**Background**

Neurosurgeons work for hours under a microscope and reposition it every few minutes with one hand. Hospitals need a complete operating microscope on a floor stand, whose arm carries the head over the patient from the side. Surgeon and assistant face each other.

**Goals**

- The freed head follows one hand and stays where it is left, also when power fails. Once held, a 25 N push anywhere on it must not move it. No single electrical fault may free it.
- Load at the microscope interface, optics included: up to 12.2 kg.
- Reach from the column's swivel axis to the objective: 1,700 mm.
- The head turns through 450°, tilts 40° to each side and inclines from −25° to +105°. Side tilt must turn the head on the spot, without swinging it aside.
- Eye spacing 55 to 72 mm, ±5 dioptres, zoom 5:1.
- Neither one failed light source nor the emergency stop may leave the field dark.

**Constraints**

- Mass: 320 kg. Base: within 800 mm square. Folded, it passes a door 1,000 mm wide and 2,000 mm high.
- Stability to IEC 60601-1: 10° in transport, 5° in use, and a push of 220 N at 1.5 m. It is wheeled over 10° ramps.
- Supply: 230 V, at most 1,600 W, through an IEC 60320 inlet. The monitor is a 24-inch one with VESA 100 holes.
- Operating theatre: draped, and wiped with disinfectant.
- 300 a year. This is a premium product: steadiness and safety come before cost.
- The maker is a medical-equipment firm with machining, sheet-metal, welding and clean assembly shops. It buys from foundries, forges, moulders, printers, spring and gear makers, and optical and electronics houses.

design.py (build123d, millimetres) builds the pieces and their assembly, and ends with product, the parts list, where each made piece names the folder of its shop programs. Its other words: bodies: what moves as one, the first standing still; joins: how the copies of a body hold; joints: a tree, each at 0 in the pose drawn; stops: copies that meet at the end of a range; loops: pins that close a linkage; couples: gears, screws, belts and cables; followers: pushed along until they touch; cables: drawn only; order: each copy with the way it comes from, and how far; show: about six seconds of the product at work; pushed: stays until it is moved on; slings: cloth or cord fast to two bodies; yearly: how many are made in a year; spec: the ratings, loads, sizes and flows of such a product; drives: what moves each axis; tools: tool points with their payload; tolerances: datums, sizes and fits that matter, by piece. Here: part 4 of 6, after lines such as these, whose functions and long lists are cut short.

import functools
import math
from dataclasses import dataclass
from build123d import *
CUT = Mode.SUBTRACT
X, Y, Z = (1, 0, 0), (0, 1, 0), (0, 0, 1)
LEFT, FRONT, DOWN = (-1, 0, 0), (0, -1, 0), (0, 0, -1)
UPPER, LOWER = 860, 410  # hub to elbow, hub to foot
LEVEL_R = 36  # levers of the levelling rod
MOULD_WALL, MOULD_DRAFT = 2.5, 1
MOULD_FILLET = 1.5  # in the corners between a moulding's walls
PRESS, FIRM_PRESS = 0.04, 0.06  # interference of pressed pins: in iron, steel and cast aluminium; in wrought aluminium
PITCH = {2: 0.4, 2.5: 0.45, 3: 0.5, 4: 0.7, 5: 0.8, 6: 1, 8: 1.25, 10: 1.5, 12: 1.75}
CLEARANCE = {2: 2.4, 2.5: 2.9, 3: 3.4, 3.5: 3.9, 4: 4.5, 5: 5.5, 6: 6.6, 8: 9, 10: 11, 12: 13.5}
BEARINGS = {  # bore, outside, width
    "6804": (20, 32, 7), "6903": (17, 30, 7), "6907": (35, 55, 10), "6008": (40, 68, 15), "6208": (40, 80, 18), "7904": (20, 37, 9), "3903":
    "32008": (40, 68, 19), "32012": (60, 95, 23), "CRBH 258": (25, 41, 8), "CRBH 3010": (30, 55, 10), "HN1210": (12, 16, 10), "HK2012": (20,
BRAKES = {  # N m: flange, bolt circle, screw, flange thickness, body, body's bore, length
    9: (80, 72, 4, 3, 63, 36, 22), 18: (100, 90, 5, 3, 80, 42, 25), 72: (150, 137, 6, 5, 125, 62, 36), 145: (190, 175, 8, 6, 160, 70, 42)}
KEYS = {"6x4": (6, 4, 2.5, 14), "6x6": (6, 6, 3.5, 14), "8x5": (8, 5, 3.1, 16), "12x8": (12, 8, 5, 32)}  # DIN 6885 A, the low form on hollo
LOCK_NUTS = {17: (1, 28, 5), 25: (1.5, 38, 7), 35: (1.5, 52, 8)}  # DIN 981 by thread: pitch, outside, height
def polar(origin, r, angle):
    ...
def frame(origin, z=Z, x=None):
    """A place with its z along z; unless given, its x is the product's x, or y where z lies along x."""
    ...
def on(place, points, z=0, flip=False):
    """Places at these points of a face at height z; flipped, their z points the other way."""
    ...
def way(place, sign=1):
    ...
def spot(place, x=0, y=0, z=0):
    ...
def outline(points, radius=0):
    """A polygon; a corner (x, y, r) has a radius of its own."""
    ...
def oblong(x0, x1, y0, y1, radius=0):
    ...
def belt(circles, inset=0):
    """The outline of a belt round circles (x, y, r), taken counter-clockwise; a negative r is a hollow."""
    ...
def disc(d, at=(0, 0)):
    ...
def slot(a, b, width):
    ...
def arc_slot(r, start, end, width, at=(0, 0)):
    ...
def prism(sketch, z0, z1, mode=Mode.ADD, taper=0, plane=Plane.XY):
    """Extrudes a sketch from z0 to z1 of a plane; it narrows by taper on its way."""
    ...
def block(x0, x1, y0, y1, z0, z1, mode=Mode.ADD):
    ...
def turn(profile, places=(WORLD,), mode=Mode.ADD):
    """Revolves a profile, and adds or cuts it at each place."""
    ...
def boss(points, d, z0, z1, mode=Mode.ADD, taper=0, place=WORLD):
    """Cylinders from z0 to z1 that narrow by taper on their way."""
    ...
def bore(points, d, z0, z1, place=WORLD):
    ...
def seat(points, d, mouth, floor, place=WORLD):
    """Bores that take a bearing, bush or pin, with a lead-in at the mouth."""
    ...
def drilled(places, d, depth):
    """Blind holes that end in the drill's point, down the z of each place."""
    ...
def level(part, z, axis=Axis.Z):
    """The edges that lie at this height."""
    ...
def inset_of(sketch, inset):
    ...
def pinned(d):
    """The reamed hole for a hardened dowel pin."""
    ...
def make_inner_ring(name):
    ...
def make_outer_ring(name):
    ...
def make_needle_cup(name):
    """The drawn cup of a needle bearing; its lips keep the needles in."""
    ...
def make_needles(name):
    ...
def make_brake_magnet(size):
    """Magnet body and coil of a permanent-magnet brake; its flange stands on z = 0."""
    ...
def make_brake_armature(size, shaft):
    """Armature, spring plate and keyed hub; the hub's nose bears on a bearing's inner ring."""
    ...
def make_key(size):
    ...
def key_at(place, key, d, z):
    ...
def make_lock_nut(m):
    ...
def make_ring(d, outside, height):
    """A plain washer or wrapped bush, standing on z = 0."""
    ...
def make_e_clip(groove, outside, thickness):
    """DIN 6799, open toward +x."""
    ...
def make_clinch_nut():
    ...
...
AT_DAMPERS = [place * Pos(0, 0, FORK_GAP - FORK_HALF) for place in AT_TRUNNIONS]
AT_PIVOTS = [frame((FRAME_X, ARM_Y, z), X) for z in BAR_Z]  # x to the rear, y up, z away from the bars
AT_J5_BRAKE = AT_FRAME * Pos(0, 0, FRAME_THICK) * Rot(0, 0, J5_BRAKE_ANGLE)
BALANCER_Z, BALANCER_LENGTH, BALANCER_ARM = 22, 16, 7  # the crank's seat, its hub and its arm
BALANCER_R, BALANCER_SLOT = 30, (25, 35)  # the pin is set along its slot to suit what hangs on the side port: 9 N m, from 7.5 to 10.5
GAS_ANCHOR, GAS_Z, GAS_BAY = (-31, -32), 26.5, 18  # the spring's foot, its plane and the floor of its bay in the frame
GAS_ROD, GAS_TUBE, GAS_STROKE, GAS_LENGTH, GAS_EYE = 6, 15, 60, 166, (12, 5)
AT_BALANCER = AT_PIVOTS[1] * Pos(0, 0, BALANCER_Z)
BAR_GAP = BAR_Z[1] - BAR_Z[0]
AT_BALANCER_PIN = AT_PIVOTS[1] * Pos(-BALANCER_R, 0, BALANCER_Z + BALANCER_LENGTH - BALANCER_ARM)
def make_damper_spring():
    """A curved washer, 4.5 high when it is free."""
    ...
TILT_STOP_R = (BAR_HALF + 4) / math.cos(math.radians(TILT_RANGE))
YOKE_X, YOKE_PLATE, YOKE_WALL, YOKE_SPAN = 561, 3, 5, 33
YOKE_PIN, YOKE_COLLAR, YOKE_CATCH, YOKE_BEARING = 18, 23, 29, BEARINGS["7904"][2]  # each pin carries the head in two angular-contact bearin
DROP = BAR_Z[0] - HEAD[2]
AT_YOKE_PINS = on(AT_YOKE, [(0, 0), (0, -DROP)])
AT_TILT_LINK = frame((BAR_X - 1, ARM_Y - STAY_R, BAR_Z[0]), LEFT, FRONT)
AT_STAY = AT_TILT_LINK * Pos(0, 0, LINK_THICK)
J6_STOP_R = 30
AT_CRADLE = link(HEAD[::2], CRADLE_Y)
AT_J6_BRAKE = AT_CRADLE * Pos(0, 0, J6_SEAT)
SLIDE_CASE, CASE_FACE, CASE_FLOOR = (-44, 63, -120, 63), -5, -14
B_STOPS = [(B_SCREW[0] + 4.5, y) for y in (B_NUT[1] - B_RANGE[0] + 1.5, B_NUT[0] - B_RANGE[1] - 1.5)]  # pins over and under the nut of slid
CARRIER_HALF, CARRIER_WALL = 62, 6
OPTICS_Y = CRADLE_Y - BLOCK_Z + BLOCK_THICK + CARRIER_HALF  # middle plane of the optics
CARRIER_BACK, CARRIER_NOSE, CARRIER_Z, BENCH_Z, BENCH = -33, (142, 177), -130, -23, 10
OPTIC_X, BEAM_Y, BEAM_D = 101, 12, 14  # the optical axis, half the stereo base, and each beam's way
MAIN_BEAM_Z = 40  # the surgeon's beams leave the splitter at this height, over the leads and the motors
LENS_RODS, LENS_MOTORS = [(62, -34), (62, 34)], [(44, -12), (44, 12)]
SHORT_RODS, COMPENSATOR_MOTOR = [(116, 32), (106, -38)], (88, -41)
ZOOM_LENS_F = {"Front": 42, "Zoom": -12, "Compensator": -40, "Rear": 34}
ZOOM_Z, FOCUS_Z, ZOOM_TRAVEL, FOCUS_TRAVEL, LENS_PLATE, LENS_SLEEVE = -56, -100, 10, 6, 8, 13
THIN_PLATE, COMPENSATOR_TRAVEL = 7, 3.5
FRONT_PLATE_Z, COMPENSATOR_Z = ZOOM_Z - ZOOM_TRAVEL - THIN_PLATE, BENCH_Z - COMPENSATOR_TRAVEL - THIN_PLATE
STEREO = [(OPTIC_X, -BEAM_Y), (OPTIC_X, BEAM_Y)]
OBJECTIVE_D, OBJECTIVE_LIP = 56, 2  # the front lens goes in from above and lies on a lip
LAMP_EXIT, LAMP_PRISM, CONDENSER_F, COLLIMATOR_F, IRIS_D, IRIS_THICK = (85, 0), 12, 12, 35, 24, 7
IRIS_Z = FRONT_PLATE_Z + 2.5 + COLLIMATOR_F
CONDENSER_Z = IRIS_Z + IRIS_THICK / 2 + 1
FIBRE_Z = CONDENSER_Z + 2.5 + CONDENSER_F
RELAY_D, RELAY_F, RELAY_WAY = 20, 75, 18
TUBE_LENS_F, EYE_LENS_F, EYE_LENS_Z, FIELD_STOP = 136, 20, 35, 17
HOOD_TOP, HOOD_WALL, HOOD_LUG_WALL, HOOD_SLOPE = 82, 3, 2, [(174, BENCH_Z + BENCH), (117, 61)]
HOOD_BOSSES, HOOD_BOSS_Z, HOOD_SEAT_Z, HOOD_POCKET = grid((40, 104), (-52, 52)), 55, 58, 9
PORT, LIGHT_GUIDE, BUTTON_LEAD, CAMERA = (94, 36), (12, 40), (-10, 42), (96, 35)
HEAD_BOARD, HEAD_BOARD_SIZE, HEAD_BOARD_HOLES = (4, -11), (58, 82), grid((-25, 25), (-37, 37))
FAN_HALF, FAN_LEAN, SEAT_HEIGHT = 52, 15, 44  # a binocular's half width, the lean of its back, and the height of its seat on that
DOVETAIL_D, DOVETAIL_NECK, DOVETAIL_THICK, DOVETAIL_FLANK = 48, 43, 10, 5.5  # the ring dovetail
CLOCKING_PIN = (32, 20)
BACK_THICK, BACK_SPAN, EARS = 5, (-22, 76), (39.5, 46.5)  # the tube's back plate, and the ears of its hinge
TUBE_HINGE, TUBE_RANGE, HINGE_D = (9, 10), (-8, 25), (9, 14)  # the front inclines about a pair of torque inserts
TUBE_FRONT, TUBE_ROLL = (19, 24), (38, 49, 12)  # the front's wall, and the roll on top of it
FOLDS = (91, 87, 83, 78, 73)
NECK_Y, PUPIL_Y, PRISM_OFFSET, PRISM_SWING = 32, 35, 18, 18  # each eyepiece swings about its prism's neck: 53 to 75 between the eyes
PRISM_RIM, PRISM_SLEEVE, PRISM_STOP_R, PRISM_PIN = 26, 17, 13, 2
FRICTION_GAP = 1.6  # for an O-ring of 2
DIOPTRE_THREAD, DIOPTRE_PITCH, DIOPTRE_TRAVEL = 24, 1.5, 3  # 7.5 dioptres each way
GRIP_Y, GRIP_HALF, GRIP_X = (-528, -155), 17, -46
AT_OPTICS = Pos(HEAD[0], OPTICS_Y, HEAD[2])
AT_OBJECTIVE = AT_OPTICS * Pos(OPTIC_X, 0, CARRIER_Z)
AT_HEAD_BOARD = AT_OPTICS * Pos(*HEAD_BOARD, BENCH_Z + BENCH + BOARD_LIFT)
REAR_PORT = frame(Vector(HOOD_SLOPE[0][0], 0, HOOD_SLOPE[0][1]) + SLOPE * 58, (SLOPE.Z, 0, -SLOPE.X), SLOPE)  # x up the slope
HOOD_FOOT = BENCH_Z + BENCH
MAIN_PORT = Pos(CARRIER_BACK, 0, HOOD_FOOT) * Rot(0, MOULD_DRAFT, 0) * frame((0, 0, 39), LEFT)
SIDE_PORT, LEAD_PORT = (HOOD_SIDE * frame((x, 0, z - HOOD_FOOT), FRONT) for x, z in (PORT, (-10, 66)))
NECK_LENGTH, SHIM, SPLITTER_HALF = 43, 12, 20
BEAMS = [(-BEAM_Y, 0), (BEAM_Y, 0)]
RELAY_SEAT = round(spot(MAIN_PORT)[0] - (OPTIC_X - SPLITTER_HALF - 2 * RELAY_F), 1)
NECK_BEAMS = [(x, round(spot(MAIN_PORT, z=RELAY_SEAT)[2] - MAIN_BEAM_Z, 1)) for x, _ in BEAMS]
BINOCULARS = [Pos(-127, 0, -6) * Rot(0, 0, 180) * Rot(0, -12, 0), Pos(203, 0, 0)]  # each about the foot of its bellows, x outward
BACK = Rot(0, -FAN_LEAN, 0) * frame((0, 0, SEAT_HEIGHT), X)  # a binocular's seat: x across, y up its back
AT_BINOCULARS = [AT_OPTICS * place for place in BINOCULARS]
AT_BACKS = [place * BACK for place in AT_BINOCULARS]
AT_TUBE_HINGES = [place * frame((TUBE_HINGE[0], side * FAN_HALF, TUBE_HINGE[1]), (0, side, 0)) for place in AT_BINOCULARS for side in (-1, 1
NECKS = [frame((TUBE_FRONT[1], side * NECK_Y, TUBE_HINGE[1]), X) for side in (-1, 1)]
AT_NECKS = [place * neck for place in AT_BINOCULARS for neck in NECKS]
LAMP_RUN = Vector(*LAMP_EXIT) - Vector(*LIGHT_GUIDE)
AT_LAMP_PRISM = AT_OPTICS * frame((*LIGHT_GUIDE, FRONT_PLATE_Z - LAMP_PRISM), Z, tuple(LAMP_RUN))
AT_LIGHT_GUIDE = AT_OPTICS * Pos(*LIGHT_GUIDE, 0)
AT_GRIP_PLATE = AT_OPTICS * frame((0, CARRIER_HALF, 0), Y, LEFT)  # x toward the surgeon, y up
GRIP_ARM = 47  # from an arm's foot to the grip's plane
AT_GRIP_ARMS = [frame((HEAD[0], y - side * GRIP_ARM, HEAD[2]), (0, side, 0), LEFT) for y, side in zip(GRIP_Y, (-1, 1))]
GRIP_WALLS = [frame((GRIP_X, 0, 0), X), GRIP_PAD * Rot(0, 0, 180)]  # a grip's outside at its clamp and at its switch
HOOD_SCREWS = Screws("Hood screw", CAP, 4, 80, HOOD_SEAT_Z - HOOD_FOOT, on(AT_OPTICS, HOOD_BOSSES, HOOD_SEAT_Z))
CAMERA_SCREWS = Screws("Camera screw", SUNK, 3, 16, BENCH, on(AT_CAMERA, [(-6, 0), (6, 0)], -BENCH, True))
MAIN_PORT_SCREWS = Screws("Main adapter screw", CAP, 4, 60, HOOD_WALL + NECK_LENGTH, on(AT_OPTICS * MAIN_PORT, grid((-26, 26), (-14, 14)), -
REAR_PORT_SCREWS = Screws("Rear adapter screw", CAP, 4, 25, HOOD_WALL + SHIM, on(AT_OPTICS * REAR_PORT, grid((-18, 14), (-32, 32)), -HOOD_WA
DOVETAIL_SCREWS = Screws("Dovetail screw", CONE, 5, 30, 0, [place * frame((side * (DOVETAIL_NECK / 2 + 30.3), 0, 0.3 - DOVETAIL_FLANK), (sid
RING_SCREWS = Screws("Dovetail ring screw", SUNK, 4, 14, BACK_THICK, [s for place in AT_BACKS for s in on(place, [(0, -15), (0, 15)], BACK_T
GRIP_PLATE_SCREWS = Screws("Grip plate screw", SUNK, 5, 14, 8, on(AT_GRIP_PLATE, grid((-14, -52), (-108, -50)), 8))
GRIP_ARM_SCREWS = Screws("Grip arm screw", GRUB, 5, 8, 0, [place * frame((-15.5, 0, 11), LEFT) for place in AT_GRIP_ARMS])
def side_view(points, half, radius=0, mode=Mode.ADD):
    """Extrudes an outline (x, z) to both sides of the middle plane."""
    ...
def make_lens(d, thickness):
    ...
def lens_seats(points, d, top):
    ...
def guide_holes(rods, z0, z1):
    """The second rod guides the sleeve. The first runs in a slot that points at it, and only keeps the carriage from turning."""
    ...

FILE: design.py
def make_compensator_carriage():
    with BuildPart() as carriage:
        prism(belt([(*SHORT_RODS[0], 8), (OPTIC_X - 3, BEAM_Y + 2, 14), (*COMPENSATOR_MOTOR, 7), (*SHORT_RODS[1], 8)]), 0, THIN_PLATE)
        boss(SHORT_RODS[1:], 13, -12, 0)
        guide_holes(SHORT_RODS, -12, THIN_PLATE)
        bore([COMPENSATOR_MOTOR], 5, 0, THIN_PLATE)
        lens_seats(STEREO, 18, THIN_PLATE)
    return carriage.part


def make_beam_splitter():
    """Cemented prisms: they send the beams to the surgeon, up the rear tube's axis, and sideways to the camera and the side port.
    The surgeon's go through roof pentaprisms, which undo the relay's half turn of the image."""
    with BuildPart() as glass:
        side_view([(-SPLITTER_HALF, 0), (SPLITTER_HALF, 0), (SPLITTER_HALF, 45), (6, 64), (-SPLITTER_HALF, 64)], 24)
    return glass.part


def make_camera():
    with BuildPart() as camera:
        prism(oblong(-11, 11, -9, 9, 2), 0, 36)
        boss([(5, 18)], 12, 9, 10.8, place=Plane.XZ.location)
        bore([(-6, 0), (6, 0)], CAMERA_SCREWS.m, 0, 8)
    return camera.part


def make_lamp_prism():
    """A rhomboid prism: it takes the light guide's beam across to the rim of the focus lens."""
    half, run = LAMP_PRISM / 2, LAMP_RUN.length
    with BuildPart() as glass:
        side_view([(half, 0), (run + half, 0), (run - half, LAMP_PRISM), (-half, LAMP_PRISM)], half)
    return glass.part


def make_light_guide_socket():
    """The ferrule stops on its shoulder."""
    with BuildPart() as socket:
        turn([(12.5, CONDENSER_Z + 5.2), (14, CONDENSER_Z + 5.2), (14, HOOD_FOOT + 22), (8.1, HOOD_FOOT + 22, 0.5), (8.1, FIBRE_Z), (6, FIBRE_Z)])
    return socket.part


def make_lamp_cell():
    """It is centred by the socket's end, and holds condenser and iris."""
    seat_z = IRIS_Z + IRIS_THICK / 2
    with BuildPart() as cell:
        turn([(14.1, BENCH_Z, 0.3), (28, BENCH_Z, 0.3), (28, IRIS_Z, 0.3), (IRIS_D + 0.1, IRIS_Z, 0.3), (IRIS_D + 0.1, seat_z), (13, seat_z), (13, CONDENSER_Z), (14.1, CONDENSER_Z)])
    return cell.part


def make_head_board():
    return bare_board(HEAD_BOARD_SIZE, HEAD_BOARD_HOLES)


@functools.cache
def hood_body(inset=0):
    """A box with a sloping nose; four lugs for its screws hang from the roof along the walls, cored for the heads."""
    nose = HOOD_SLOPE[0]
    with BuildPart() as body:
        prism(inset_of(oblong(CARRIER_BACK, 200, -CARRIER_HALF, CARRIER_HALF, 6), inset), HOOD_FOOT, HOOD_TOP + 5, taper=MOULD_DRAFT)
        prism(inset_of(outline([(-60, -40), (nose[0], -40), nose, (*HOOD_SLOPE[1], 12), (57, HOOD_TOP, 30), (-60, HOOD_TOP)]), inset), -80, 80, Mode.INTERSECT, plane=Plane.XZ)
        for x, y in HOOD_BOSSES:
            if inset:
                prism(slot((x, y), (x, 1.3 * y), HOOD_POCKET + 2 * HOOD_LUG_WALL), HOOD_TOP, HOOD_BOSS_Z, CUT)
            else:
                bore([(x, y)], HOOD_POCKET, HOOD_SEAT_Z, HOOD_TOP)
    return body.part


@functools.cache
def hood_casting():
    with BuildPart() as hood:
        add(hood_body())
        add(hood_body(HOOD_WALL), mode=CUT)
    return hood.part


def make_hood():
    """Cast in aluminium: it carries both binoculars."""
    with BuildPart() as hood:
        add(hood_casting())
        bore([(x, spot(MAIN_PORT)[2] - MAIN_BEAM_Z) for x, _ in BEAMS], RELAY_WAY, -HOOD_WALL - 0.1, 1, MAIN_PORT)
        bore(BEAMS, BEAM_D + 1, -70, -45, BINOCULARS[1] * BACK)
        bore([(0, 0)], 25, -HOOD_WALL - 0.1, 1, SIDE_PORT)
        bore([LIGHT_GUIDE], 22, HOOD_TOP - 10, HOOD_TOP)
        bore([(0, 0)], 14, -HOOD_WALL - 0.1, 1, LEAD_PORT)
        bore([(0, 0)], 7, -CARRIER_HALF, 5 - CARRIER_HALF, Plane.XZ.location)
        bore(HOOD_BOSSES, CLEARANCE[HOOD_SCREWS.m], HOOD_BOSS_Z, HOOD_SEAT_Z)
        for screws in (MAIN_PORT_SCREWS, REAR_PORT_SCREWS):
            screws.clear(AT_OPTICS)
    return hood.part


def make_port_cap():
    with BuildPart() as cap:
        turn([(0, -3), (24.9, -3, 0.5), (24.9, 0), (42, 0), (42, 9), (50, 9, 1), (50, 22, -2), (0, 22)])
    return cap.part


def make_balance_button():
    with BuildPart() as button:
        turn([(0, -20), (12, -20), (12, 0), (24, 0), (24, 20, -5), (0, 20)])
    return button.part


def make_neck():
    """Its outer end seats the second pair of relay lenses."""
    with BuildPart() as neck:
        turn([(0, 0), (68, 0, 0.5), (68, NECK_LENGTH, 0.5), (0, NECK_LENGTH)])
        bore(NECK_BEAMS, RELAY_WAY, 0, NECK_LENGTH)
        bore(NECK_BEAMS, RELAY_D + 0.1, RELAY_SEAT, NECK_LENGTH)
        bore([(0, 13)], 32, 0, NECK_LENGTH)  # lightening
        MAIN_PORT_SCREWS.clear(AT_OPTICS * MAIN_PORT)
    return neck.part


def make_shim():
    with BuildPart() as shim:
        prism(oblong(-33, 33, -FAN_HALF, FAN_HALF, 2), 0, SHIM)
        prism(oblong(-21, 7, -22, 22, 8), 0, SHIM, CUT)
        REAR_PORT_SCREWS.clear(AT_OPTICS * REAR_PORT)
    return shim.part


def adapter(k, heights, back, screws):
    """A wedge from a port of the hood to the back of a binocular, with the seat for its dovetail."""
    face = BINOCULARS[k] * BACK
    side_view([*(spot(face, y=y)[::2] for y in heights), *back], FAN_HALF, 1)
    seat([(0, 0)], DOVETAIL_D + 0.05, 0, -DOVETAIL_THICK - 0.5, face)
    drilled(on(face, [CLOCKING_PIN]), 3.1, 6)
    screws.tap(AT_OPTICS)
    for place in DOVETAIL_SCREWS.within(AT_OPTICS, slice(2 * k, 2 * k + 2)):
        bore([(0, 0)], DOVETAIL_SCREWS.m, -DOVETAIL_SCREWS.length, 1, place)

def make_main_adapter():
    """A prism in its pocket folds the two beams into the tube's axis."""
    inlet = MAIN_PORT * Pos(0, 0, NECK_LENGTH)
    with BuildPart() as wedge:
        adapter(0, (-44, 36), [spot(inlet, 0, y)[::2] for y in (-39, 40)], MAIN_PORT_SCREWS)
        for top, depth in ((25, 16.5), (10.5, 23.5)):
            prism(oblong(-20.05, 20.05, -top, 14, 3.2), 0, depth, CUT, plane=Plane(inlet))
        bore(BEAMS, BEAM_D + 1, -18, -DOVETAIL_THICK, BINOCULARS[0] * BACK)
    return wedge.part


def make_fold_prism():
    """Its upper mirror turns the beams down, its lower one up into the tube's axis."""
    half, lean = BEAM_D / 2 + 0.3, math.degrees(math.asin(way(BINOCULARS[0] * BACK)[2]))
    x = spot(MAIN_PORT, z=NECK_LENGTH)[0] - 1.4 - half
    seat_x, _, seat_z = spot(BINOCULARS[0] * BACK)
    lower = (x, seat_z - (x - seat_x) * math.tan(math.radians(lean)))
    mirror_angle = 45 - lean / 2
    reach = half / math.cos(math.radians(mirror_angle))
    corner = (x - half, MAIN_BEAM_Z - half)
    with BuildPart() as glass:
        side_view([(x + half, MAIN_BEAM_Z + half), corner, polar(corner, 2 * half, 270 - lean), polar(lower, -reach, mirror_angle), polar(lower, reach, mirror_angle)], 20)
    return glass.part


def make_rear_adapter():
    """The rear beams run straight from the splitter up the tube's axis."""
    with BuildPart() as wedge:
        adapter(1, (-30, 48), [spot(REAR_PORT, x, 0, SHIM)[::2] for x in (33, -33)], REAR_PORT_SCREWS)
        bore(BEAMS, BEAM_D + 1, -52, -DOVETAIL_THICK, BINOCULARS[1] * BACK)
    return wedge.part


def ray(r, angle):
    return polar((0, 0), r, angle)


def on_back(height, z=0):
    """A point of a binocular's side view, this far up its back and out from it."""
    return polar(ray(height, 90 + FAN_LEAN), z, FAN_LEAN)


@functools.cache
def make_dovetail_ring():
    flank = DOVETAIL_FLANK + (DOVETAIL_D - DOVETAIL_NECK) / 2
    with BuildPart() as dovetail:
        turn([(0, 0), (DOVETAIL_NECK, 0), (DOVETAIL_NECK, -DOVETAIL_FLANK), (DOVETAIL_D, -flank), (DOVETAIL_D, -DOVETAIL_THICK, 0.3), (0, -DOVETAIL_THICK)])
        bore(BEAMS, 16.1, -DOVETAIL_THICK, 0)
        RING_SCREWS.tap(AT_BACKS[0], DOVETAIL_THICK, slice(2))
    return dovetail.part


@functools.cache
def make_tube_back():
    """The flanks of its ears are the stops of the tube's front."""
    gap, side = TUBE_FRONT[0] - TUBE_HINGE[0], BACK.inverse() * Plane.XZ.location
    low, high = (polar(polar(TUBE_HINGE, gap, a), reach, a + 90) for a, reach in zip(TUBE_RANGE, (-22, 13)))
    nose = polar(TUBE_HINGE, gap / math.cos(math.radians(TUBE_RANGE[1] - TUBE_RANGE[0]) / 2), sum(TUBE_RANGE) / 2)
    foot, top = BACK_SPAN
    with BuildPart() as back:
        prism(outline([on_back(foot), on_back(foot, BACK_THICK), (*on_back(-18, BACK_THICK), 3.2), (*low, 1), (*nose, 25), (*high, 1), (*on_back(26, BACK_THICK), 3.2), on_back(top, BACK_THICK), on_back(top)]), -EARS[1], EARS[1], plane=Plane(side))
        prism(oblong(-EARS[0], EARS[0], -80, 80), BACK_THICK, 40, CUT)
        bore([TUBE_HINGE], pinned(HINGE_D[0]), -FAN_HALF, FAN_HALF, side)
        bore(BEAMS, BEAM_D, 0, BACK_THICK)
        bore([CLOCKING_PIN], pinned(3), 0, BACK_THICK)
        RING_SCREWS.clear(AT_BACKS[0], only=slice(2))
    return back.part


@functools.cache
def make_tube_front():
    (inner, outer), (x, z, r) = TUBE_FRONT, TUBE_ROLL
    with BuildSketch() as wall:
        add(outline([(inner, -21, 1), (outer, -21, 1), (outer, 29, 6.2), (x - 4, z - 5), (x - 8, z), (inner, 29, 8)]))
        add(disc(2 * r, (x, z)))
        fillet([v for v in wall.vertices() if abs(math.dist((v.X, v.Y), (x, z)) - r) < 0.01 and v.Y < z - 1], 6.2)
    with BuildPart() as front:
        prism(wall.sketch, -FAN_HALF, FAN_HALF, plane=Plane.XZ)
        boss([(x, z)], 2 * r, -FAN_HALF - 6, FAN_HALF + 6, place=Plane.XZ.location)
        for side in (1, -1):
            prism(belt([(*TUBE_HINGE, 10), (inner + 2, -17, 3), (inner + 2, TUBE_HINGE[1] + 7, 3)]) & oblong(-20, outer, -19, 30), side * (EARS[1] + 0.1), side * FAN_HALF, plane=Plane.XZ)
        bore([TUBE_HINGE], pinned(HINGE_D[1]), -FAN_HALF, FAN_HALF, Plane.XZ.location)
        for neck in NECKS:
            bore([(0, 0)], PRISM_SLEEVE - 1, inner - outer, 0, neck)
            bore([(0, -PRISM_STOP_R)], pinned(PRISM_PIN), inner - outer, 0, neck)
    return front.part


@functools.cache
def make_bellows():
    """It closes the fan between the tube's back and the roll of its front."""
    x, z, r = TUBE_ROLL
    fan = [on_back(24), (TUBE_FRONT[0] - 2, 24), (x - 8, z - 6), (x - 6, z + r + 1), on_back(BACK_SPAN[1] + 3, BACK_THICK), on_back(BACK_SPAN[1] + 3)]
    with BuildPart() as bellows:
        side_view(fan, EARS[1] + 2)
        for k, reach in enumerate(FOLDS):
            angle = 90 + FAN_LEAN - 8.7 * k
            prism(slot(ray(reach, angle - 1.5), ray(34, angle - 3.5), 3.4), -FAN_HALF, FAN_HALF, plane=Plane.XZ)
        side_view([on_back(0, -1), (60, 0), (x - 6, z + r - 2), on_back(BACK_SPAN[1], BACK_THICK), on_back(BACK_SPAN[1], -1)], EARS[1] + 0.03, mode=CUT)
        add(make_tube_front(), mode=CUT)
    return max(bellows.solids(), key=lambda solid: solid.volume)


@functools.cache
def make_lower_bellows():
    """One fold that closes the slit under the hinge."""
    with BuildPart() as fold:
        side_view([on_back(-21.5, BACK_THICK), (TUBE_FRONT[0], -20), (TUBE_FRONT[0], -18.2), on_back(-19.7, BACK_THICK)], EARS[1])
    return fold.part


@functools.cache
def make_tube_optics():
    """Two prisms fold the beams down and apart, to a mirror on the hinge's axis."""
    with BuildPart() as optics:
        prism(slot(*BEAMS, 8), BACK_THICK, 18)
        for side in (1, -1):
            prism(slot((side * BEAM_Y, 0), (side * NECK_Y, -18), BEAM_D), BACK_THICK, 18)
    return optics.part


@functools.cache
def make_tube_mirror():
    """Its carrier turns with the tube's front, and a gear in it turns the mirror half as far."""
    x, z = TUBE_HINGE
    with BuildPart() as carrier:
        boss([TUBE_HINGE], 12, 0.2 - EARS[0], EARS[0] - 0.2, place=Plane.XZ.location)
        side_view([(x, z - 5.9), (TUBE_FRONT[0], z - 7), (TUBE_FRONT[0], z + 7), (x, z + 5.9)], EARS[0] - 0.2)
    return carrier.part


@functools.cache
def make_insert_housing():
    with BuildPart() as insert:
        turn([(0, 0), (HINGE_D[1], 0, 0.3), (HINGE_D[1], EARS[1] + 0.1 - FAN_HALF), (HINGE_D[0] + 0.1, EARS[1] + 0.1 - FAN_HALF), (HINGE_D[0] + 0.1, -1), (0, -1)])
    return insert.part


@functools.cache
def make_insert_shaft():
    return Pos(0, 0, EARS[0] - FAN_HALF) * make_dowel(HINGE_D[0], FAN_HALF - EARS[0] - 1.1)


@functools.cache
def make_erecting_prism():
    with BuildPart() as glass:
        block(-9, 9, -PRISM_OFFSET - 7, 7, PRISM_RIM - 18, PRISM_RIM)
    return glass.part


def prism_plate():
    return slot((0, -PRISM_OFFSET - 14), (0, -2), 42)


@functools.cache
def prism_body(inset=0):
    low, high = inset - PRISM_OFFSET - 28, 14.5 - inset
    with BuildPart() as body:
        prism(outline([(low, PRISM_RIM), (low + 0.5, inset, 23 - inset), (high - 0.5, inset, 0 if inset else 3.2), (high, PRISM_RIM)]), -15, 15, plane=Plane.YZ)
        prism(oblong(inset - 14, 14 - inset, -60, 40), PRISM_RIM, inset, Mode.INTERSECT, MOULD_DRAFT)
        if inset:
            sides = body.faces().sort_by(Axis.X)
            corner = level(body, inset).sort_by(Axis.Y)[-1]
            fillet(sides[0].edges() + sides[-1].edges() + [corner] - level(body, PRISM_RIM), MOULD_FILLET)
        else:
            neck = PRISM_RIM - MOULD_WALL
            prism(prism_plate(), PRISM_RIM, neck, taper=MOULD_DRAFT)
            root, toe = (14 - (PRISM_RIM - z) * math.tan(math.radians(MOULD_DRAFT)) for z in (neck, neck - 2))
            cove = outline([(13, neck + 1), (16, neck + 1), (16, neck), (root, neck, MOULD_FILLET), (toe, neck - 2), (13, neck - 2)])
            mirror(prism(cove, 3.5 - high, -1 - low, plane=Plane.XZ), Plane.YZ)
    return body.part


@functools.cache
def prism_moulding():
    """The ends of the slot in its floor stop its swing."""
    with BuildPart() as shell:
        add(prism_body())
        add(prism_body(MOULD_WALL), mode=CUT)
        prism(arc_slot(PRISM_STOP_R, -90 - PRISM_SWING, -90 + PRISM_SWING, PRISM_PIN + 0.2), MOULD_WALL, 0, CUT, MOULD_DRAFT)
    return shell.part


@functools.cache
def make_prism_housing():
    with BuildPart() as shell:
        add(prism_moulding())
        bore([(0, 0)], PRISM_SLEEVE + 0.1, 0, MOULD_WALL)
    return shell.part


@functools.cache
def make_prism_sleeve():
    """The prism housing turns on it; its flange squeezes an O-ring on the housing's floor."""
    foot, flange = TUBE_FRONT[0] - TUBE_FRONT[1], MOULD_WALL + FRICTION_GAP
    press = PRISM_SLEEVE - 1 + PRESS
    with BuildPart() as sleeve:
        turn([(13, foot), (press, foot, 0.3), (press, 0), (PRISM_SLEEVE, 0), (PRISM_SLEEVE, flange), (PRISM_SLEEVE + 4, flange), (PRISM_SLEEVE + 4, flange + 2, 0.3), (13, flange + 2)])
    return sleeve.part


@functools.cache
def make_o_ring(d, cord):
    return Solid.make_torus((d + cord) / 2, cord / 2)


@functools.cache
def make_prism_lid():
    with BuildPart() as lid:
        prism(prism_plate(), PRISM_RIM, PRISM_RIM + 3)
        bore([(0, -PRISM_OFFSET)], 30.2, PRISM_RIM, PRISM_RIM + 3)
    return lid.part


@functools.cache
def make_eyepiece_socket():
    with BuildPart() as socket:
        turn([(DIOPTRE_THREAD, -2.8), (30, -2.8, 0.5), (30, 0), (41, 0, 0.5), (41, 3, 0.5), (38, 3), (38, 19, 0.5), (33.1, 19, 0.5), (33.1, 9), (DIOPTRE_THREAD, 9)])
    return socket.part


@functools.cache
def make_eyepiece():
    """12.5x, with its field stop in the tube lens's image. It screws in and out of its socket; an O-ring in its groove keeps the setting."""
    shoulder, root, image = 9 + DIOPTRE_TRAVEL, DIOPTRE_THREAD - 1.6 * DIOPTRE_PITCH, EYE_LENS_Z + 2.5 - EYE_LENS_F
    with BuildPart() as eyepiece:
        turn([(19, 0.5), (DIOPTRE_THREAD, 0.5, 1), (DIOPTRE_THREAD, 9.5), (root, 9.5), (root, shoulder), (33, shoulder, 0.3), (33, 13.2), (30.6, 13.2), (30.6, 15.2), (33, 15.2), (33, 19 + DIOPTRE_TRAVEL),
              (41, 19 + DIOPTRE_TRAVEL, 1), (41, 33), (37, 33), (37, 38), (43, 38), (43, 43, 1), (30.1, 43, 0.5), (30.1, EYE_LENS_Z), (26, EYE_LENS_Z),
              (26, image), (FIELD_STOP, image), (FIELD_STOP, image - 1), (19, image - 1)])
    return eyepiece.part


def make_grip_plate():
    """It carries the far grip, and covers the holes for the driver."""
    with BuildPart() as plate:
        prism(outline([(22, 22), (-22, 22), (-84, -28), (-84, -92), (-116, -92), (-116, -120), (22, -120)], 8), 0, 8)
        bore([(0, 0)], 18, 0, 8)
        bore([(-100, -106)], 12, 0, 8)
        GRIP_PLATE_SCREWS.clear(AT_GRIP_PLATE)
    return plate.part


def make_grip_stub():
    foot = GRIP_Y[1] - GRIP_ARM - OPTICS_Y - CARRIER_HALF - 0.2
    with BuildPart() as stub:
        turn([(7, 0), (18 + FIRM_PRESS, 0, 0.5), (18 + FIRM_PRESS, 8), (28, 8), (28, foot, 0.5), (14.97, foot), (14.97, foot + 14, 0.5), (7, foot + 14)])
    return stub.part


@functools.cache
def grip_arm_casting():
    with BuildPart() as arm:
        with BuildLine() as path:
            FilletPolyline((0, 0, 1), (0, 0, GRIP_ARM), (30, 0, GRIP_ARM), radius=20)
        sweep(Plane.XY.offset(1) * disc(28), path.line)
        turn([(0, 0), (36, 0), (36, 5, -2), (31, 7), (31, 16, -1), (0, 16)])
        turn([(0, 23), (31, 23, -1), (31, 31, -1), (15.6, 31), (15.6, 52, 1), (0, 52)], [frame((0, 0, GRIP_ARM), X)])
    return arm.part


@functools.cache
def make_grip_arm():
    with BuildPart() as arm:
        add(grip_arm_casting())
        drilled([Rot(180, 0, 0)], 15, 16)
        drilled([Rot(180, 0, 0)], 7, GRIP_ARM)
        drilled([frame((52, 0, GRIP_ARM), X)], 7, 50)
        GRIP_ARM_SCREWS.tap(AT_GRIP_ARMS[0], 10, slice(1))
    return arm.part


@functools.cache
def make_grip_clamp():
    with BuildPart() as clamp:
        turn([(16, 0, 0.5), (27, 0, 1), (27, 15, 1), (21, 15), (21, 27, 0.5), (16, 27)])
        bore([(0, 7)], 5, -14, -6, Plane.YZ.location)
    return clamp.part


@functools.cache
def make_clamp_lever():
    with BuildPart() as lever:
        turn([(0, -2.2), (5, -2.2), (5, 5), (12, 5), (12, 15, -2), (0, 15)])
        prism(belt([(0, 0, 5), (-30, 0, 3.5)]), 9, 14)
    return lever.part


@functools.cache
def grip_body(inset=0):
    fingers = [(-96, -112), (-90, -101), (-95, -89), (-88, -77), (-94, -63), (-86, -48), (-92, -32), (-82, -19), (-90, 10)]
    shape = outline([*fingers, (-58, 38, 10), (-28, 36), (-32, 20), (GRIP_X, 16), (GRIP_X, -16), (-51, -28, 15), (-45, -64, 60), (-57, -121), (-69, -131)], 4)
    with BuildPart() as body:
        prism(inset_of(shape, inset), 0, GRIP_HALF - inset)
        draft(body.faces().sort_by(Axis.Z)[1:-1], Plane.XY, MOULD_DRAFT)
        fillet(level(body, GRIP_HALF - inset), 3.4 - inset)
    return body.part


def grip_windows():
    """The openings for the clamp and for the switch."""
    with BuildPart() as clamp:
        boss([(0, 0)], 21.1, -13, 2, place=GRIP_WALLS[0])
    with BuildPart() as switch:
        prism(outline([(-14.6, -1), (14.6, -1), (14, 10, 3), (-14, 10, 3)]), -4, 2, plane=Plane(GRIP_WALLS[1]))
    return [clamp.part, switch.part]


@functools.cache
def make_near_grip_half():
    with BuildPart() as half:
        add(grip_body())
        add(grip_body(MOULD_WALL), mode=CUT)
        prism(oblong(GRIP_X - 11, GRIP_X - 9, -13.5, 13.5), GRIP_HALF - MOULD_WALL, 0, taper=MOULD_DRAFT)  # a saddle for the clamp
        add(grip_windows(), mode=CUT)
    return half.part


@functools.cache
def make_far_grip_half():
    return mirror(make_near_grip_half(), about=Plane.XY)


@functools.cache
def make_grip_switch():
    """Two brake buttons, and rockers for zoom and focus."""
    with BuildPart() as switch:
        prism(oblong(-13.9, 13.9, -9.9, 9.9, 3), -17, 0)
        boss([(-7, -4.8), (-7, 4.8)], 8, 0, 3)
        for y in (-5, 5):
            prism(slot((3, y), (10, y), 5), 0, 2.5)
    return switch.part


# ================================================================ bought parts that are fitted to a piece
@dataclass
class Fitted:
    """Copies of one bought part. Each seat is its place and the copy that carries it."""
    name: str
    bought: str
    shape: Part
    seats: list
    join: str = "press"
    finish: str = "steel"
    more: dict = None

    def __post_init__(self):
        FITTED.append(self)
        self.names = [f"{self.name}-{k + 1}" for k in range(len(self.seats))]

    def copies(self):
        return [place * self.shape for place, _ in self.seats]


def bearings(name, size, kind, seats):
    """Inner and outer rings; each seat is a place, the shaft and the housing."""
    bought = f"BEARING {size}" if size in ("6804", "6903") else f"{kind} {size}, {'x'.join(map(str, BEARINGS[size]))}"
    return (Fitted(f"{name} inner ring", bought, make_inner_ring(size), [(place, shaft) for place, shaft, _ in seats]),
            Fitted(f"{name} outer ring", bought, make_outer_ring(size), [(place, host) for place, _, host in seats]))


def needle_bearings(name, size, seats):
    """Needles and drawn cups; the shaft is the inner race, m6, and leaves them no play."""
    bought = f"{'full-complement ' * size.startswith('HN')}drawn-cup needle bearing {size}, {'x'.join(map(str, BEARINGS[size]))}"
    return (Fitted(f"{name} needles", bought, make_needles(size), [(place, shaft) for place, shaft, _ in seats], None),
            Fitted(f"{name} cup", bought, make_needle_cup(size), [(place, host) for place, _, host in seats]))


def brakes(name, size, shaft, watts, grams, seats):
    """Magnets and armatures; each seat is the magnet's place, its housing, the armature's place and its shaft."""
    bought = f"permanent-magnet brake {size} Nm, 24 V {watts} W, bore {shaft}"
    return (Fitted(f"{name} magnet", bought, make_brake_magnet(size), [s[:2] for s in seats], None, "zinc steel", {"grams": round(0.65 * grams)}),
            Fitted(f"{name} armature", bought, make_brake_armature(size, shaft), [s[2:] for s in seats], None, "blackened steel", {"grams": round(0.35 * grams)}))


def thread(d, pitch, z0, z1, male=False, at=(0, 0)):
    return {"male": male, "d": d, "pitch": pitch, "from": [*at, z0], "to": [*at, z1]}


def lock_nuts(name, m, seats):
    pitch, _, height = LOCK_NUTS[m]
    return Fitted(name, f"lock nut DIN981 M{m}x{pitch}", make_lock_nut(m), seats, None, "steel", {"threads": [thread(m, pitch, 0, height)]})


def keys(name, size, seats):
    return Fitted(name, f"parallel key DIN6885 A {size}x{KEYS[size][3]}", make_key(size), seats)


def dowels(name, d, length, seats):
    return Fitted(name, f"hardened dowel pin ISO8734 {d}x{length}", make_dowel(d, length), seats)


def bushes(name, d, outside, length, seats):
    return Fitted(name, f"plain bearing bush {d}x{outside}x{length}", make_ring(d + 0.04, outside, length), seats, finish="bronze")


def washers(name, d, outside, height, seats):
    return Fitted(name, f"washer {d}x{outside}x{height}", make_ring(d, outside, height), seats, None)


def grommets(name, opening, hole, wall, seats):
    return Fitted(name, f"rubber grommet {opening}x{hole}x{wall}", make_grommet(opening + 0.2, hole, wall), seats, "snap", "black rubber", {"material": "rubber"})


def zoom_lenses(kind, z, host):
    return lenses(f"{kind} lens", 18, 5, [(up(AT_OPTICS, z, *point), host) for point in STEREO], focus=ZOOM_LENS_F[kind])


def lenses(name, d, thickness, seats, finish="clear", focus=None):
    return Fitted(name, f"achromatic lens {d}x{thickness}" + (f", f {focus}" if focus else ""), make_lens(d, thickness), seats, "glue", finish, {"material": "glass"})


def up(place, z, x=0, y=0):
    return place * Pos(x, y, z)


FITTED = []
FLIP = Rot(180, 0, 0)
AT_J2_HUB = up(AT_MAIN_SHAFT, MAIN_SHAFT_SEAT + J2_SEAT)
AT_J3_HUB = up(AT_FOOT_SHAFT, FOOT_SHAFT_SEAT + SLEEVE_LENGTH)
EYE_PAIRS = [("Rod pin-1", "Lower eye-1"), ("Rod pin-2", "Upper eye-1")]
TRUNNIONS = ["Trunnion-1", "Rear trunnion-1"]
BALL = "sealed ball bearing"

J1_LOWER = bearings("Column lower bearing", "32012", "tapered roller bearing", [(up(AT_BASE, J1_LOW), "Spindle-1", "Swivel housing-1")])
J1_UPPER = bearings("Column upper bearing", "32008", "tapered roller bearing", [(up(AT_J1_BRAKE, -19), "Spindle-1", "Swivel housing-1")])
J2_BEARINGS = bearings("Main bearing", "6208", BALL, [(up(AT_BRACKET, z), "Main shaft-1", "Hub bracket-1") for z in (0, J2_SEAT - 18)])
FOOT_BEARINGS = bearings("Foot bearing", "6008", BALL, [(up(AT_SLEEVE, z), "Foot shaft-1", "Foot sleeve-1") for z in (-SLEEVE_LENGTH, -15)])
ELBOW_BEARINGS = bearings("Elbow bearing", "6907", BALL, [(up(AT_ELBOW, z), "Elbow axle-1", "Elbow-1") for z in (0, ELBOW_SPAN - 10)])
PIN_BEARINGS = bearings("Pin bearing", "6903", BALL, [*((up(place, z), *pair) for place, pair in zip(AT_EYES, EYE_PAIRS) for z in (0, EYE_SPAN - 7)),
                                                      *((up(place, TIP_HALF - FORK_HALF - 7), name, "Tip socket-1") for place, name in zip(AT_TRUNNIONS, TRUNNIONS))])
J4_BEARING = bearings("Swivel bearing", "CRBH 3010", "crossed roller bearing", [(AT_J4, "Swivel spindle-1", "Swivel plate-1")])
J6_BEARING = bearings("Incline bearing", "CRBH 258", "crossed roller bearing", [(up(AT_J6_BRAKE, -8), "Incline shaft-1", "Cradle-1")])
BAR_BEARINGS = bearings("Bar bearing", "6804", BALL, [(up(place, z), f"{bar} bar shaft-1", "Swivel frame-1") for place, bar, far in zip(AT_PIVOTS, ("Lower", "Upper"), (FRAME_THICK - 7, BALANCER_Z - 7)) for z in (0, far)])
YOKE_BEARINGS = bearings("Yoke bearing", "7904", "sealed angular-contact ball bearing", [(up(place, z), f"Yoke pin-{k + 1}", "Yoke-1") for k, place in enumerate(AT_YOKE_PINS) for z in (0, YOKE_SPAN - YOKE_BEARING)])
# The levelling linkage alone holds the head upright, so that all its pivots roll, without play
LEVELLING_BEARINGS = needle_bearings("Levelling bearing", "HN1210", [(up(AT_LEVEL_ROD, 2.5, x), shaft, "Levelling rod-1") for x, shaft in ((0, "Anchor ring-1"), (UPPER, "Levelling lever-1"))])
CRANK_BEARING = needle_bearings("Crank bearing", "HK2012", [(up(AT_AXLE, AXLE_END - 12.5), "Crank shaft-1", "Elbow axle-1")])
LEVER_BEARING = needle_bearings("Lever bearing", "HK2512", [(up(AT_AXLE, 0.5 - AXLE_NOSE), "Crank shaft-1", "Elbow axle-1")])
TIE_BEARINGS = bearings("Tie rod bearing", "3903", "preloaded double-row angular-contact ball bearing", [(up(place, -10), f"Tie pivot-{k + 1}", host) for k, (place, host) in enumerate(zip(AT_TIE_PIVOTS, ("Crank-1", "End link-1")))])

MAIN_BRAKE = brakes("Main brake", 145, 40, 50, 5500, [(AT_J2_BRAKE, "Hub bracket-1", AT_J2_HUB, "Main shaft-1")])
LARGE_BRAKES = brakes("Large brake", 72, 40, 40, 2950, [(AT_J1_BRAKE, "Swivel housing-1", AT_J1_BRAKE, "Spindle-1"), (AT_SLEEVE, "Foot sleeve-1", AT_J3_HUB, "Foot shaft-1")])
TILT_BRAKE = brakes("Tilt brake", 18, 20, 24, 930, [(AT_J5_BRAKE, "Swivel frame-1", AT_J5_BRAKE, "Lower bar shaft-1")])
SWIVEL_BRAKE = brakes("Swivel brake", 9, J4_SHAFT, 18, 450, [(AT_J4_BRAKE, "Swivel plate-1", AT_J4_BRAKE, "Swivel spindle-1")])
SMALL_BRAKE = brakes("Small brake", 9, 18, 18, 480, [(AT_J6_BRAKE, "Cradle-1", AT_J6_BRAKE, "Incline shaft-1")])
# With the brakes shut, each of these shafts carries just what its axis is out of balance
AT_GAUGES = [up(AT_MAIN_SHAFT, 42), up(AT_FOOT_SHAFT, 13)]
GAUGES = Fitted("Torque gauge", "strain-gauge torque collar 48x53x8 with amplifier, 5 V", make_ring(48.1, 53, 8), list(zip(AT_GAUGES, ("Main shaft-1", "Foot shaft-1"))), "glue", "black plastic", {"grams": 12})
INCLINE_GAUGE = Fitted("Incline gauge", "strain-gauge torque collar 30x34x3.5 with amplifier and three-axis tilt sensor, 5 V, RS-485", make_ring(30.2, 34, 3.5), [(up(AT_CRADLE, -1.9), "Incline shaft-1")], "glue", "black plastic", {"grams": 4})

LARGE_KEYS = keys("Large key", "12x8", [(key_at(place, "12x8", 40, z), shaft) for place, z, shaft in ((AT_J1_BRAKE, 18, "Spindle-1"), (AT_J2_HUB, 20, "Main shaft-1"), (AT_J3_HUB, 18, "Foot shaft-1"))])
TILT_KEY = keys("Tilt key", "6x6", [(key_at(AT_J5_BRAKE, "6x6", 20, 12), "Lower bar shaft-1")])
SWIVEL_KEY = keys("Swivel key", "8x5", [(key_at(AT_J4_BRAKE, "8x5", J4_SHAFT, 11), "Swivel spindle-1")])
SMALL_KEYS = keys("Small key", "6x4", [(key_at(AT_J6_BRAKE, "6x4", 18, 11), "Incline shaft-1"), (key_at(AT_BALANCER, "6x4", 20, 8), "Upper bar shaft-1")])
LARGE_NUTS = lock_nuts("Large lock nut", 35, [(up(AT_J1_BRAKE, BRAKES[72][6]), "Spindle-1"), (up(AT_J2_HUB, BRAKES[145][6]), "Main shaft-1"), (up(AT_J3_HUB, BRAKES[72][6]), "Foot shaft-1"),
                                              (up(AT_ELBOW, ELBOW_SPAN + NUT_SHIM), "Elbow axle-1")])
SWIVEL_NUT = lock_nuts("Swivel lock nut", J4_SHAFT, [(up(AT_J4_BRAKE, BRAKES[9][6]), "Swivel spindle-1")])
SMALL_NUTS = lock_nuts("Small lock nut", 17, [(up(AT_J6_BRAKE, BRAKES[9][6]), "Incline shaft-1"), (up(AT_J5_BRAKE, BRAKES[18][6]), "Lower bar shaft-1"), (up(AT_BALANCER, BALANCER_LENGTH), "Upper bar shaft-1")])

SHORT_PIN = dowels("Short pin", STOP_D, 20, [(up(AT_UPRIGHT, UPRIGHT_DEPTH - 12.8, -LOWER - FOOT_STOP_R), "Upright-1")])
LEAN_PIN = dowels("Lean stop pin", LEAN_STOP_D, 40, [(up(AT_UPRIGHT, -15, 0, LEAN_STOP_R), "Upright-1")])
LEAN_BUFFERS = Fitted("Lean buffer", f"polyurethane pad {'x'.join(map(str, LEAN_PAD))}, 95 Shore A", make_lean_pad(), [(AT_ANCHOR * place, "Anchor ring-1") for place in LEAN_PADS], "glue", "black rubber", {"material": "rubber"})
LEVER_PIN = dowels("Lever pin", LEVEL_PIN, 28, [(up(AT_LEVER, LEVEL_THICK - 28.5, LEVEL_R), "Levelling lever-1")])
AT_LIFT_BUFFER = up(AT_ELBOW, ELBOW_DEPTH - ELBOW_FLOOR - BUFFER_LENGTH, *LIFT_STOP)

LIFT_BUFFER = Fitted("Lift buffer", f"polyurethane spring {LIFT_PIN_D}x{BUFFER_D}x{BUFFER_LENGTH}, 80 Shore A", make_ring(LIFT_PIN_D - 0.3, BUFFER_D + 0.3, BUFFER_LENGTH), [(AT_LIFT_BUFFER, "Elbow-1")], finish="black rubber", more={"material": "rubber"})
LIFT_PIN = dowels("Lift stop pin", LIFT_PIN_D, 75, [(up(AT_LIFT_BUFFER, 0.5), "Lift buffer-1")])
TUBE_PINS = dowels("Tube pin", TUBE_PIN, 10, list(zip(AT_TUBE_PINS, ["Elbow-1"] * 2 + ["Tip socket-1"] * 2)))
# A screw and a washer on the anchor pin keep the levelling rod's eye on it
ANCHOR_PIN = Fitted("Anchor pin", f"hardened dowel pin ISO8735 {LEVEL_PIN}x{LEVEL_PIN_LENGTH}, tapped M6", make_tapped_dowel(LEVEL_PIN, LEVEL_PIN_LENGTH, 6, 12), [(up(AT_ANCHOR, 0, LEVEL_R), "Anchor ring-1")],
                    more={"threads": [thread(6, PITCH[6], LEVEL_PIN_LENGTH, LEVEL_PIN_LENGTH - 12)]})
ANCHOR_WASHER = washers("Anchor pin washer", 6.4, 18, ANCHOR_PIN_SCREW.grip, [(up(AT_ANCHOR, LEVEL_PIN_LENGTH, LEVEL_R), "Anchor ring-1")])
STAY_PINS = dowels("Stay pin", 10, 40, [(up(AT_TILT_LINK, -28.5), "Lower bar-1"), (up(AT_TILT_LINK, -20, 0, -DROP), "Cradle-1")])
SWIVEL_PINS = dowels("Swivel stop pin", LOST_PIN, 14, [(up(AT_J4_SPINDLE, 0, -LOST_R), "Swivel spindle-1"), (up(AT_J4, -16.5, -LOST_R), "Swivel plate-1")])
TILT_PIN = dowels("Tilt stop pin", 8, 32, [(up(AT_PIVOTS[1], -16, 0, TILT_STOP_R), "Swivel frame-1")])
INCLINE_PIN = dowels("Incline stop pin", 5, 14, [(up(AT_CRADLE, -5, -J6_STOP_R), "Cradle-1")])
WEIGHT_PIN = dowels("Weight stop pin", 8, 16, [(up(AT_DRUM, -16.5, WEIGHT_STOP), "Weight drum-1")])
LENS_GUIDES = dowels("Lens guide", 6, 100, [(up(AT_OPTICS, BENCH_Z + BENCH - 100, *p), "Bench-1") for p in LENS_RODS])
SHORT_GUIDES = dowels("Compensator guide", 6, 40, [(up(AT_OPTICS, BENCH_Z + BENCH - 40, *p), "Bench-1") for p in SHORT_RODS])
LENS_STOPS = Fitted("Lens stop", "press-on collar 6x10x7", make_ring(6 - PRESS, 10, 7), [*((up(AT_OPTICS, z, *LENS_RODS[0]), "Lens guide-1") for z in (ZOOM_Z + LENS_PLATE + ZOOM_TRAVEL, FOCUS_Z - FOCUS_TRAVEL - 7)),
                                                                                         (up(AT_OPTICS, COMPENSATOR_Z - COMPENSATOR_TRAVEL - 7, *SHORT_RODS[0]), "Compensator guide-1")])
SLIDE_PINS = dowels("Slide stop pin", 3, 14, [(up(AT_CRADLE, CASE_FLOOR - 9.3, *point), "Slide case-1") for point in B_STOPS])
CLOCKING_PINS = dowels("Clocking pin", 3, 10, [(up(place, BACK_THICK - 10, *CLOCKING_PIN), f"Tube back-{k + 1}") for k, place in enumerate(AT_BACKS)])
PRISM_PINS = dowels("Prism stop pin", PRISM_PIN, 6, [(up(place, -4, 0, -PRISM_STOP_R), f"Tube front-{k // 2 + 1}") for k, place in enumerate(AT_NECKS)])
TRIM_STUD = Fitted("Trim stud", f"ROD M12x{TRIM_STUD_LENGTH}", make_dowel(12, -TRIM_STUD_LENGTH), [(up(AT_DISC, TRIM_STUD_LENGTH + 0.3), "Weight disc-1")], None)
TRIM_DOWEL = dowels("Trim pin", TRIM_PIN_D, 80, [(up(AT_DISC, 1, *TRIM_PIN), "Weight disc-1")])
TRIM_NUT = Fitted("Trim nut", "ISO7040 M12", make_nut(12, 18, 10.8, 3.6), [(up(AT_DISC, TRIM_Z + TRIMS * TRIM_THICK), "Weight disc-1")], None)
FOOT_WEIGHT_NUTS = Fitted("Foot weight nut", "ISO4032 M6", make_nut(6, 10, 5.2), [(up(s, -FOOT_WEIGHT_SCREWS.grip) * FLIP, "Foot cover-1") for s in FOOT_WEIGHT_SCREWS.seats], None)
WEIGHT_GUIDES = Fitted("Weight guide", "hardened guide shaft 20 h6 x 200", make_dowel(20, 200), [(place, "Weight drum-1") for place in AT_GUIDES])

LINK_BUSHES = bushes("Link bush", 10, 12, 8, [*((up(AT_TILT_LINK, 2, 0, y), "Tilt link-1") for y in (0, BAR_GAP)), (up(AT_STAY, 0, 0, -DROP), "Stay-1")])
GUIDE_BUSHES = bushes("Guide bush", 20, 23, 50, [(place, "Weight arm-1") for place in AT_GUIDE_BUSHES])
EYE_WASHERS = washers("Eye washer", 6.4, 20, 2.5, [(up(place, EYE_SPAN), f"Rod pin-{k + 1}") for k, place in enumerate(AT_EYES)])
# The washers are wider than the outer rings' bores: they would catch the head if a bearing failed
YOKE_SHIMS = washers("Yoke shim", 6.4, 25, NUT_SHIM, [(up(place, YOKE_SPAN), f"Yoke pin-{k + 1}") for k, place in enumerate(AT_YOKE_PINS)])
YOKE_WASHERS = washers("Yoke washer", 6.4, YOKE_CATCH, 2, [(up(place, NUT_SHIM), pin) for place, pin in YOKE_SHIMS.seats])
TIE_SHIMS = washers("Tie rod shim", 5.3, 20, NUT_SHIM, [(up(place, -10 - NUT_SHIM), f"Tie pivot-{k + 1}") for k, place in enumerate(AT_TIE_PIVOTS)])
TIE_WASHERS = washers("Tie rod washer", 5.3, 24, 1.5, [(up(place, -1.5), pivot) for place, pivot in TIE_SHIMS.seats])
ELBOW_SHIM = washers("Elbow shim", 35.1, 41, NUT_SHIM, [(up(AT_ELBOW, ELBOW_SPAN), "Elbow axle-1")])
TRUNNION_SHIM = Fitted("Tip shim", f"laminated shim 17x21x{TIP_SHIM}, leaves of 0.025", make_ring(17.1, 21, TIP_SHIM), [(up(AT_TRUNNIONS[1], TIP_HALF - FORK_HALF), TRUNNIONS[1])], None)
BALANCER_CLIP = Fitted("Balancer clip", "DIN6799 4", make_e_clip(4, 9, 0.7), [(up(AT_PIVOTS[1], GAS_Z - GAS_EYE[1] / 2 - 0.95, -BALANCER_R), "Balancer pin-1")], None)
BALANCER_WASHER = Fitted("Balancer washer", "ISO7089 M6", make_ring(6.4, 12, 1.6), [(up(AT_BALANCER_PIN, BALANCER_ARM), "Balancer pin-1")], None)
BALANCER_NUT = Fitted("Balancer nut", "ISO4032 M6", make_nut(6, 10, 5.2), [(up(AT_BALANCER_PIN, BALANCER_ARM + 1.6), "Balancer pin-1")], None)
DAMPER_SPRINGS = Fitted("Damper spring", f"curved spring washer {'x'.join(map(str, DAMPER_SPRING))}, 4.5 high, 110 N at 2.5", make_damper_spring(), [(up(place, -DAMPER_THICK), "Tip socket-1") for place in AT_DAMPERS], None,
                        more={"material": "spring steel", "flexible": True})
CRANK_WASHER = Fitted("Thrust washer", f"PTFE-faced thrust washer 20x36x{THRUST_WASHER}", make_ring(20.1, 36, THRUST_WASHER), [(up(AT_AXLE, AXLE_END + END_PLAY), "Crank shaft-1")], None, "bronze")
END_PLAY_SHIM = Fitted("Crank shim", f"laminated shim 20x36x{CRANK_SHIM}, leaves of 0.05", make_ring(20.1, 36, CRANK_SHIM), [(up(AT_AXLE, AXLE_END + END_PLAY + THRUST_WASHER), "Crank shaft-1")], None)
LEVER_WASHER = Fitted("Lever thrust washer", f"PTFE-faced thrust washer 25x42x{THRUST_WASHER}", make_ring(25.1, 42, THRUST_WASHER), [(up(AT_AXLE, -AXLE_NOSE - THRUST_WASHER), "Crank shaft-1")], None, "bronze")
INNER_SHIM = washers("Inner shim", J4_SHAFT + 0.1, 35, J4_SHIM, [(up(AT_J4_BRAKE, -J4_SHIM), "Swivel spindle-1")])
OUTER_SHIM = washers("Outer shim", 45, 54.8, J4_SHIM, [(up(AT_J4_BRAKE, -J4_SHIM), "Swivel plate-1")])
HANDLE_PLUG = Fitted("Handle plug", f"nylon hole plug {POST_BORE}", make_dowel(POST_BORE + 0.1, 6), [(up(AT_HANDLE_POSTS[0], HANDLE_Z - LUG_Z + HANDLE_CROWN - 6), "Long handle post-1")], finish="#dcd8db plastic", more={"material": "PA6"})
SHELL_BUNG = Fitted("Shell bung", f"rubber bung {BUNG_D}x8", make_dowel(BUNG_D + 0.1, 8), [(AT_BASE * frame((LOCK_SHAFT[0], BUNG_Y - 4, LOCK_SHAFT[1]), Y), "Base shell-1")], finish="black rubber", more={"material": "rubber"})
FOOT_LOCK_BUNG = Fitted("Foot lock bung", f"rubber bung {FOOT_LOCK_D}x8", make_dowel(FOOT_LOCK_D + 0.1, 8), [(up(AT_LOWER, HOUSING_DEPTH - 6, *FOOT_LOCK), "Weight arm-1")], finish="black rubber", more={"material": "rubber"})
CHANGEOVER_KNOB = Fitted("Changeover knob", f"collet knob 32, bore {CHANGEOVER_D}", make_changeover_knob(), [(AT_CHANGEOVER, "Lamp changer-1")], finish="#232325 plastic", more={"material": "ABS"})
TRANSPORT_RING = Fitted("Transport pin ring", "ORING 12.5x2", make_o_ring(12.5, 2), [(up(AT_TRANSPORT_PIN, TRANSPORT_RING_Z), "Transport pin-1")], None, "black rubber")
TRANSPORT_CLIP = Fitted("Transport pin clip", f"DIN6799 {TRANSPORT_CLIP_SIZE[0]}", make_e_clip(*TRANSPORT_CLIP_SIZE), [(up(AT_TRANSPORT_PIN, TRANSPORT_BOSS_Z - TRANSPORT_CLIP_SIZE[2] - 0.05), "Transport pin-1")], None)
CLINCH_NUTS = Fitted("Clinch nut", "CLINCH M3", make_clinch_nut(), [(up(s, -screws.grip - SKIN) * FLIP, host) for screws, host in ((DOOR_SCREWS, "Lower cover-1"), (INLET_SCREWS, "Left panel-1")) for s in screws.seats])
EARTH_STUD = Fitted("Earth stud", "STUD M4x12", make_dowel(4, 12), [(place, host) for host, place in EARTH_STUDS.items()])
EARTH_TAGS = Fitted("Earth tag", "toothed ring terminal M4", make_ring(4.3, 9, 1), [*((up(s, -1), "Deck-1") for s in EARTH_SCREWS.seats), *((up(place, SKIN), host) for host, place in EARTH_STUDS.items())], None, "brass")
EARTH_NUT = Fitted("Earth nut", "ISO4032 M4", make_nut(4, 7, 3.2), [(up(place, SKIN + 1), host) for host, place in EARTH_STUDS.items()], None)
GROMMET = grommets("Grommet", 6, 10, SKIN, [(Pos(*MONITOR_CABLE, CASE_TOP), "Right panel-1")])
LOOM_GROMMET = grommets("Loom grommet", 24, 30, SKIN, [(Pos(CASE_RIGHT, *BRACKET_CABLES) * Rot(0, 90, 0), "Right panel-1")])
DECK_GROMMET = grommets("Deck grommet", 38, 44, DECK, [(Pos(*DECK_CABLES, DECK_Z + DECK), "Deck-1")])
TRUNK_GROMMET = grommets("Trunk grommet", 16, 22, HOOD_WALL, [(up(AT_OPTICS, HOOD_TOP, *LIGHT_GUIDE), "Hood-1")])
LEAD_GROMMET = grommets("Lead grommet", 9, 14, HOOD_WALL, [(AT_OPTICS * LEAD_PORT, "Hood-1")])
LEAD_BUSH = Fitted("Lead bush", "rubber cable bush 3x7x4", make_ring(3.2, 7.2, 4), [(AT_OPTICS * frame((0, CARRIER_HALF - 0.4, 0), FRONT), "Hood-1")], finish="black rubber", more={"material": "rubber"})
BOARD_SPACERS = Fitted("Board spacer", f"nylon spacer 3.2x6x{BOARD_LIFT}", make_ring(3.2, 6, BOARD_LIFT), [*((s, "Deck-1") for s in on(AT_BOARD, BOARD_HOLES, -BOARD_LIFT)), *((s, "Bench-1") for s in on(AT_HEAD_BOARD, HEAD_BOARD_HOLES, -BOARD_LIFT))], None, "white plastic", {"material": "PA6"})

OBJECTIVE = lenses("Objective lens", OBJECTIVE_D, 7, [(up(AT_OBJECTIVE, OBJECTIVE_LIP - 17), "Objective cell-1")], "#2c2c30 plastic")  # coated glass
FOCUS_LENS = lenses("Focus lens", 50, 6, [(up(AT_OPTICS, FOCUS_Z + 2, OPTIC_X), "Focus carriage-1")])
FRONT_LENSES = zoom_lenses("Front", FRONT_PLATE_Z + 2, "Front lens plate-1")
ZOOM_LENSES = zoom_lenses("Zoom", ZOOM_Z + 2, "Zoom carriage-1")
COMPENSATOR_LENSES = zoom_lenses("Compensator", COMPENSATOR_Z + 2, "Compensator carriage-1")
REAR_LENSES = zoom_lenses("Rear", BENCH_Z + 2.5, "Bench-1")
GUIDE_SOCKET = Fitted("Light guide socket", "socket tube 14x35 for a light guide's ferrule 8, with ball detent", make_light_guide_socket(), [(AT_LIGHT_GUIDE, "Bench-1")], finish="aluminium", more={"grams": 9})
CONDENSER = lenses("Condenser lens", 14, 5, [(up(AT_LIGHT_GUIDE, CONDENSER_Z), "Lamp cell-1")], focus=CONDENSER_F)
IRIS = Fitted("Field iris", f"motorised iris diaphragm {IRIS_D}, opening 1 to 14, 24 V 1 W, RS-485", make_ring(14, IRIS_D, IRIS_THICK), [(up(AT_LIGHT_GUIDE, IRIS_Z - IRIS_THICK / 2), "Lamp cell-1")], "glue", "blackened steel", {"grams": 12})
COLLIMATOR = lenses("Collimator lens", 14, 5, [(up(AT_LAMP_PRISM, LAMP_PRISM), "Lamp prism-1")], focus=COLLIMATOR_F)
RELAY_LENSES = lenses("Relay lens", RELAY_D, 5, [*((AT_OPTICS * frame((OPTIC_X - SPLITTER_HALF, y, MAIN_BEAM_Z), LEFT), "Beam splitter-1") for _, y in STEREO),
                                                 *((up(AT_OPTICS * MAIN_PORT, RELAY_SEAT, *point), "Neck-1") for point in NECK_BEAMS)], focus=RELAY_F)
TUBE_LENSES = lenses("Tube lens", 16, 4, [(up(place, -4, *point), f"Dovetail ring-{k + 1}") for k, place in enumerate(AT_BACKS) for point in BEAMS], focus=TUBE_LENS_F)
RELAY = "relay for an inclinable tube: two folding prisms, and a mirror geared to half the tube's angle"
TUBE_OPTICS = Fitted("Tube optics", RELAY, make_tube_optics(), [(place, f"Tube back-{k + 1}") for k, place in enumerate(AT_BACKS)], "glue", "clear", {"material": "glass"})
TUBE_MIRRORS = Fitted("Tube mirror", RELAY, make_tube_mirror(), [(place, f"Tube front-{k + 1}") for k, place in enumerate(AT_BINOCULARS)], "glue", "clear", {"material": "glass"})
INSERT = "torque insert 1.9 Nm, housing 14, shaft 9"
INSERT_HOUSINGS = Fitted("Torque insert housing", INSERT, make_insert_housing(), [(place, f"Tube front-{k // 2 + 1}") for k, place in enumerate(AT_TUBE_HINGES)], finish="blackened steel")
INSERT_SHAFTS = Fitted("Torque insert shaft", INSERT, make_insert_shaft(), [(place, f"Tube back-{k // 2 + 1}") for k, place in enumerate(AT_TUBE_HINGES)], finish="blackened steel")
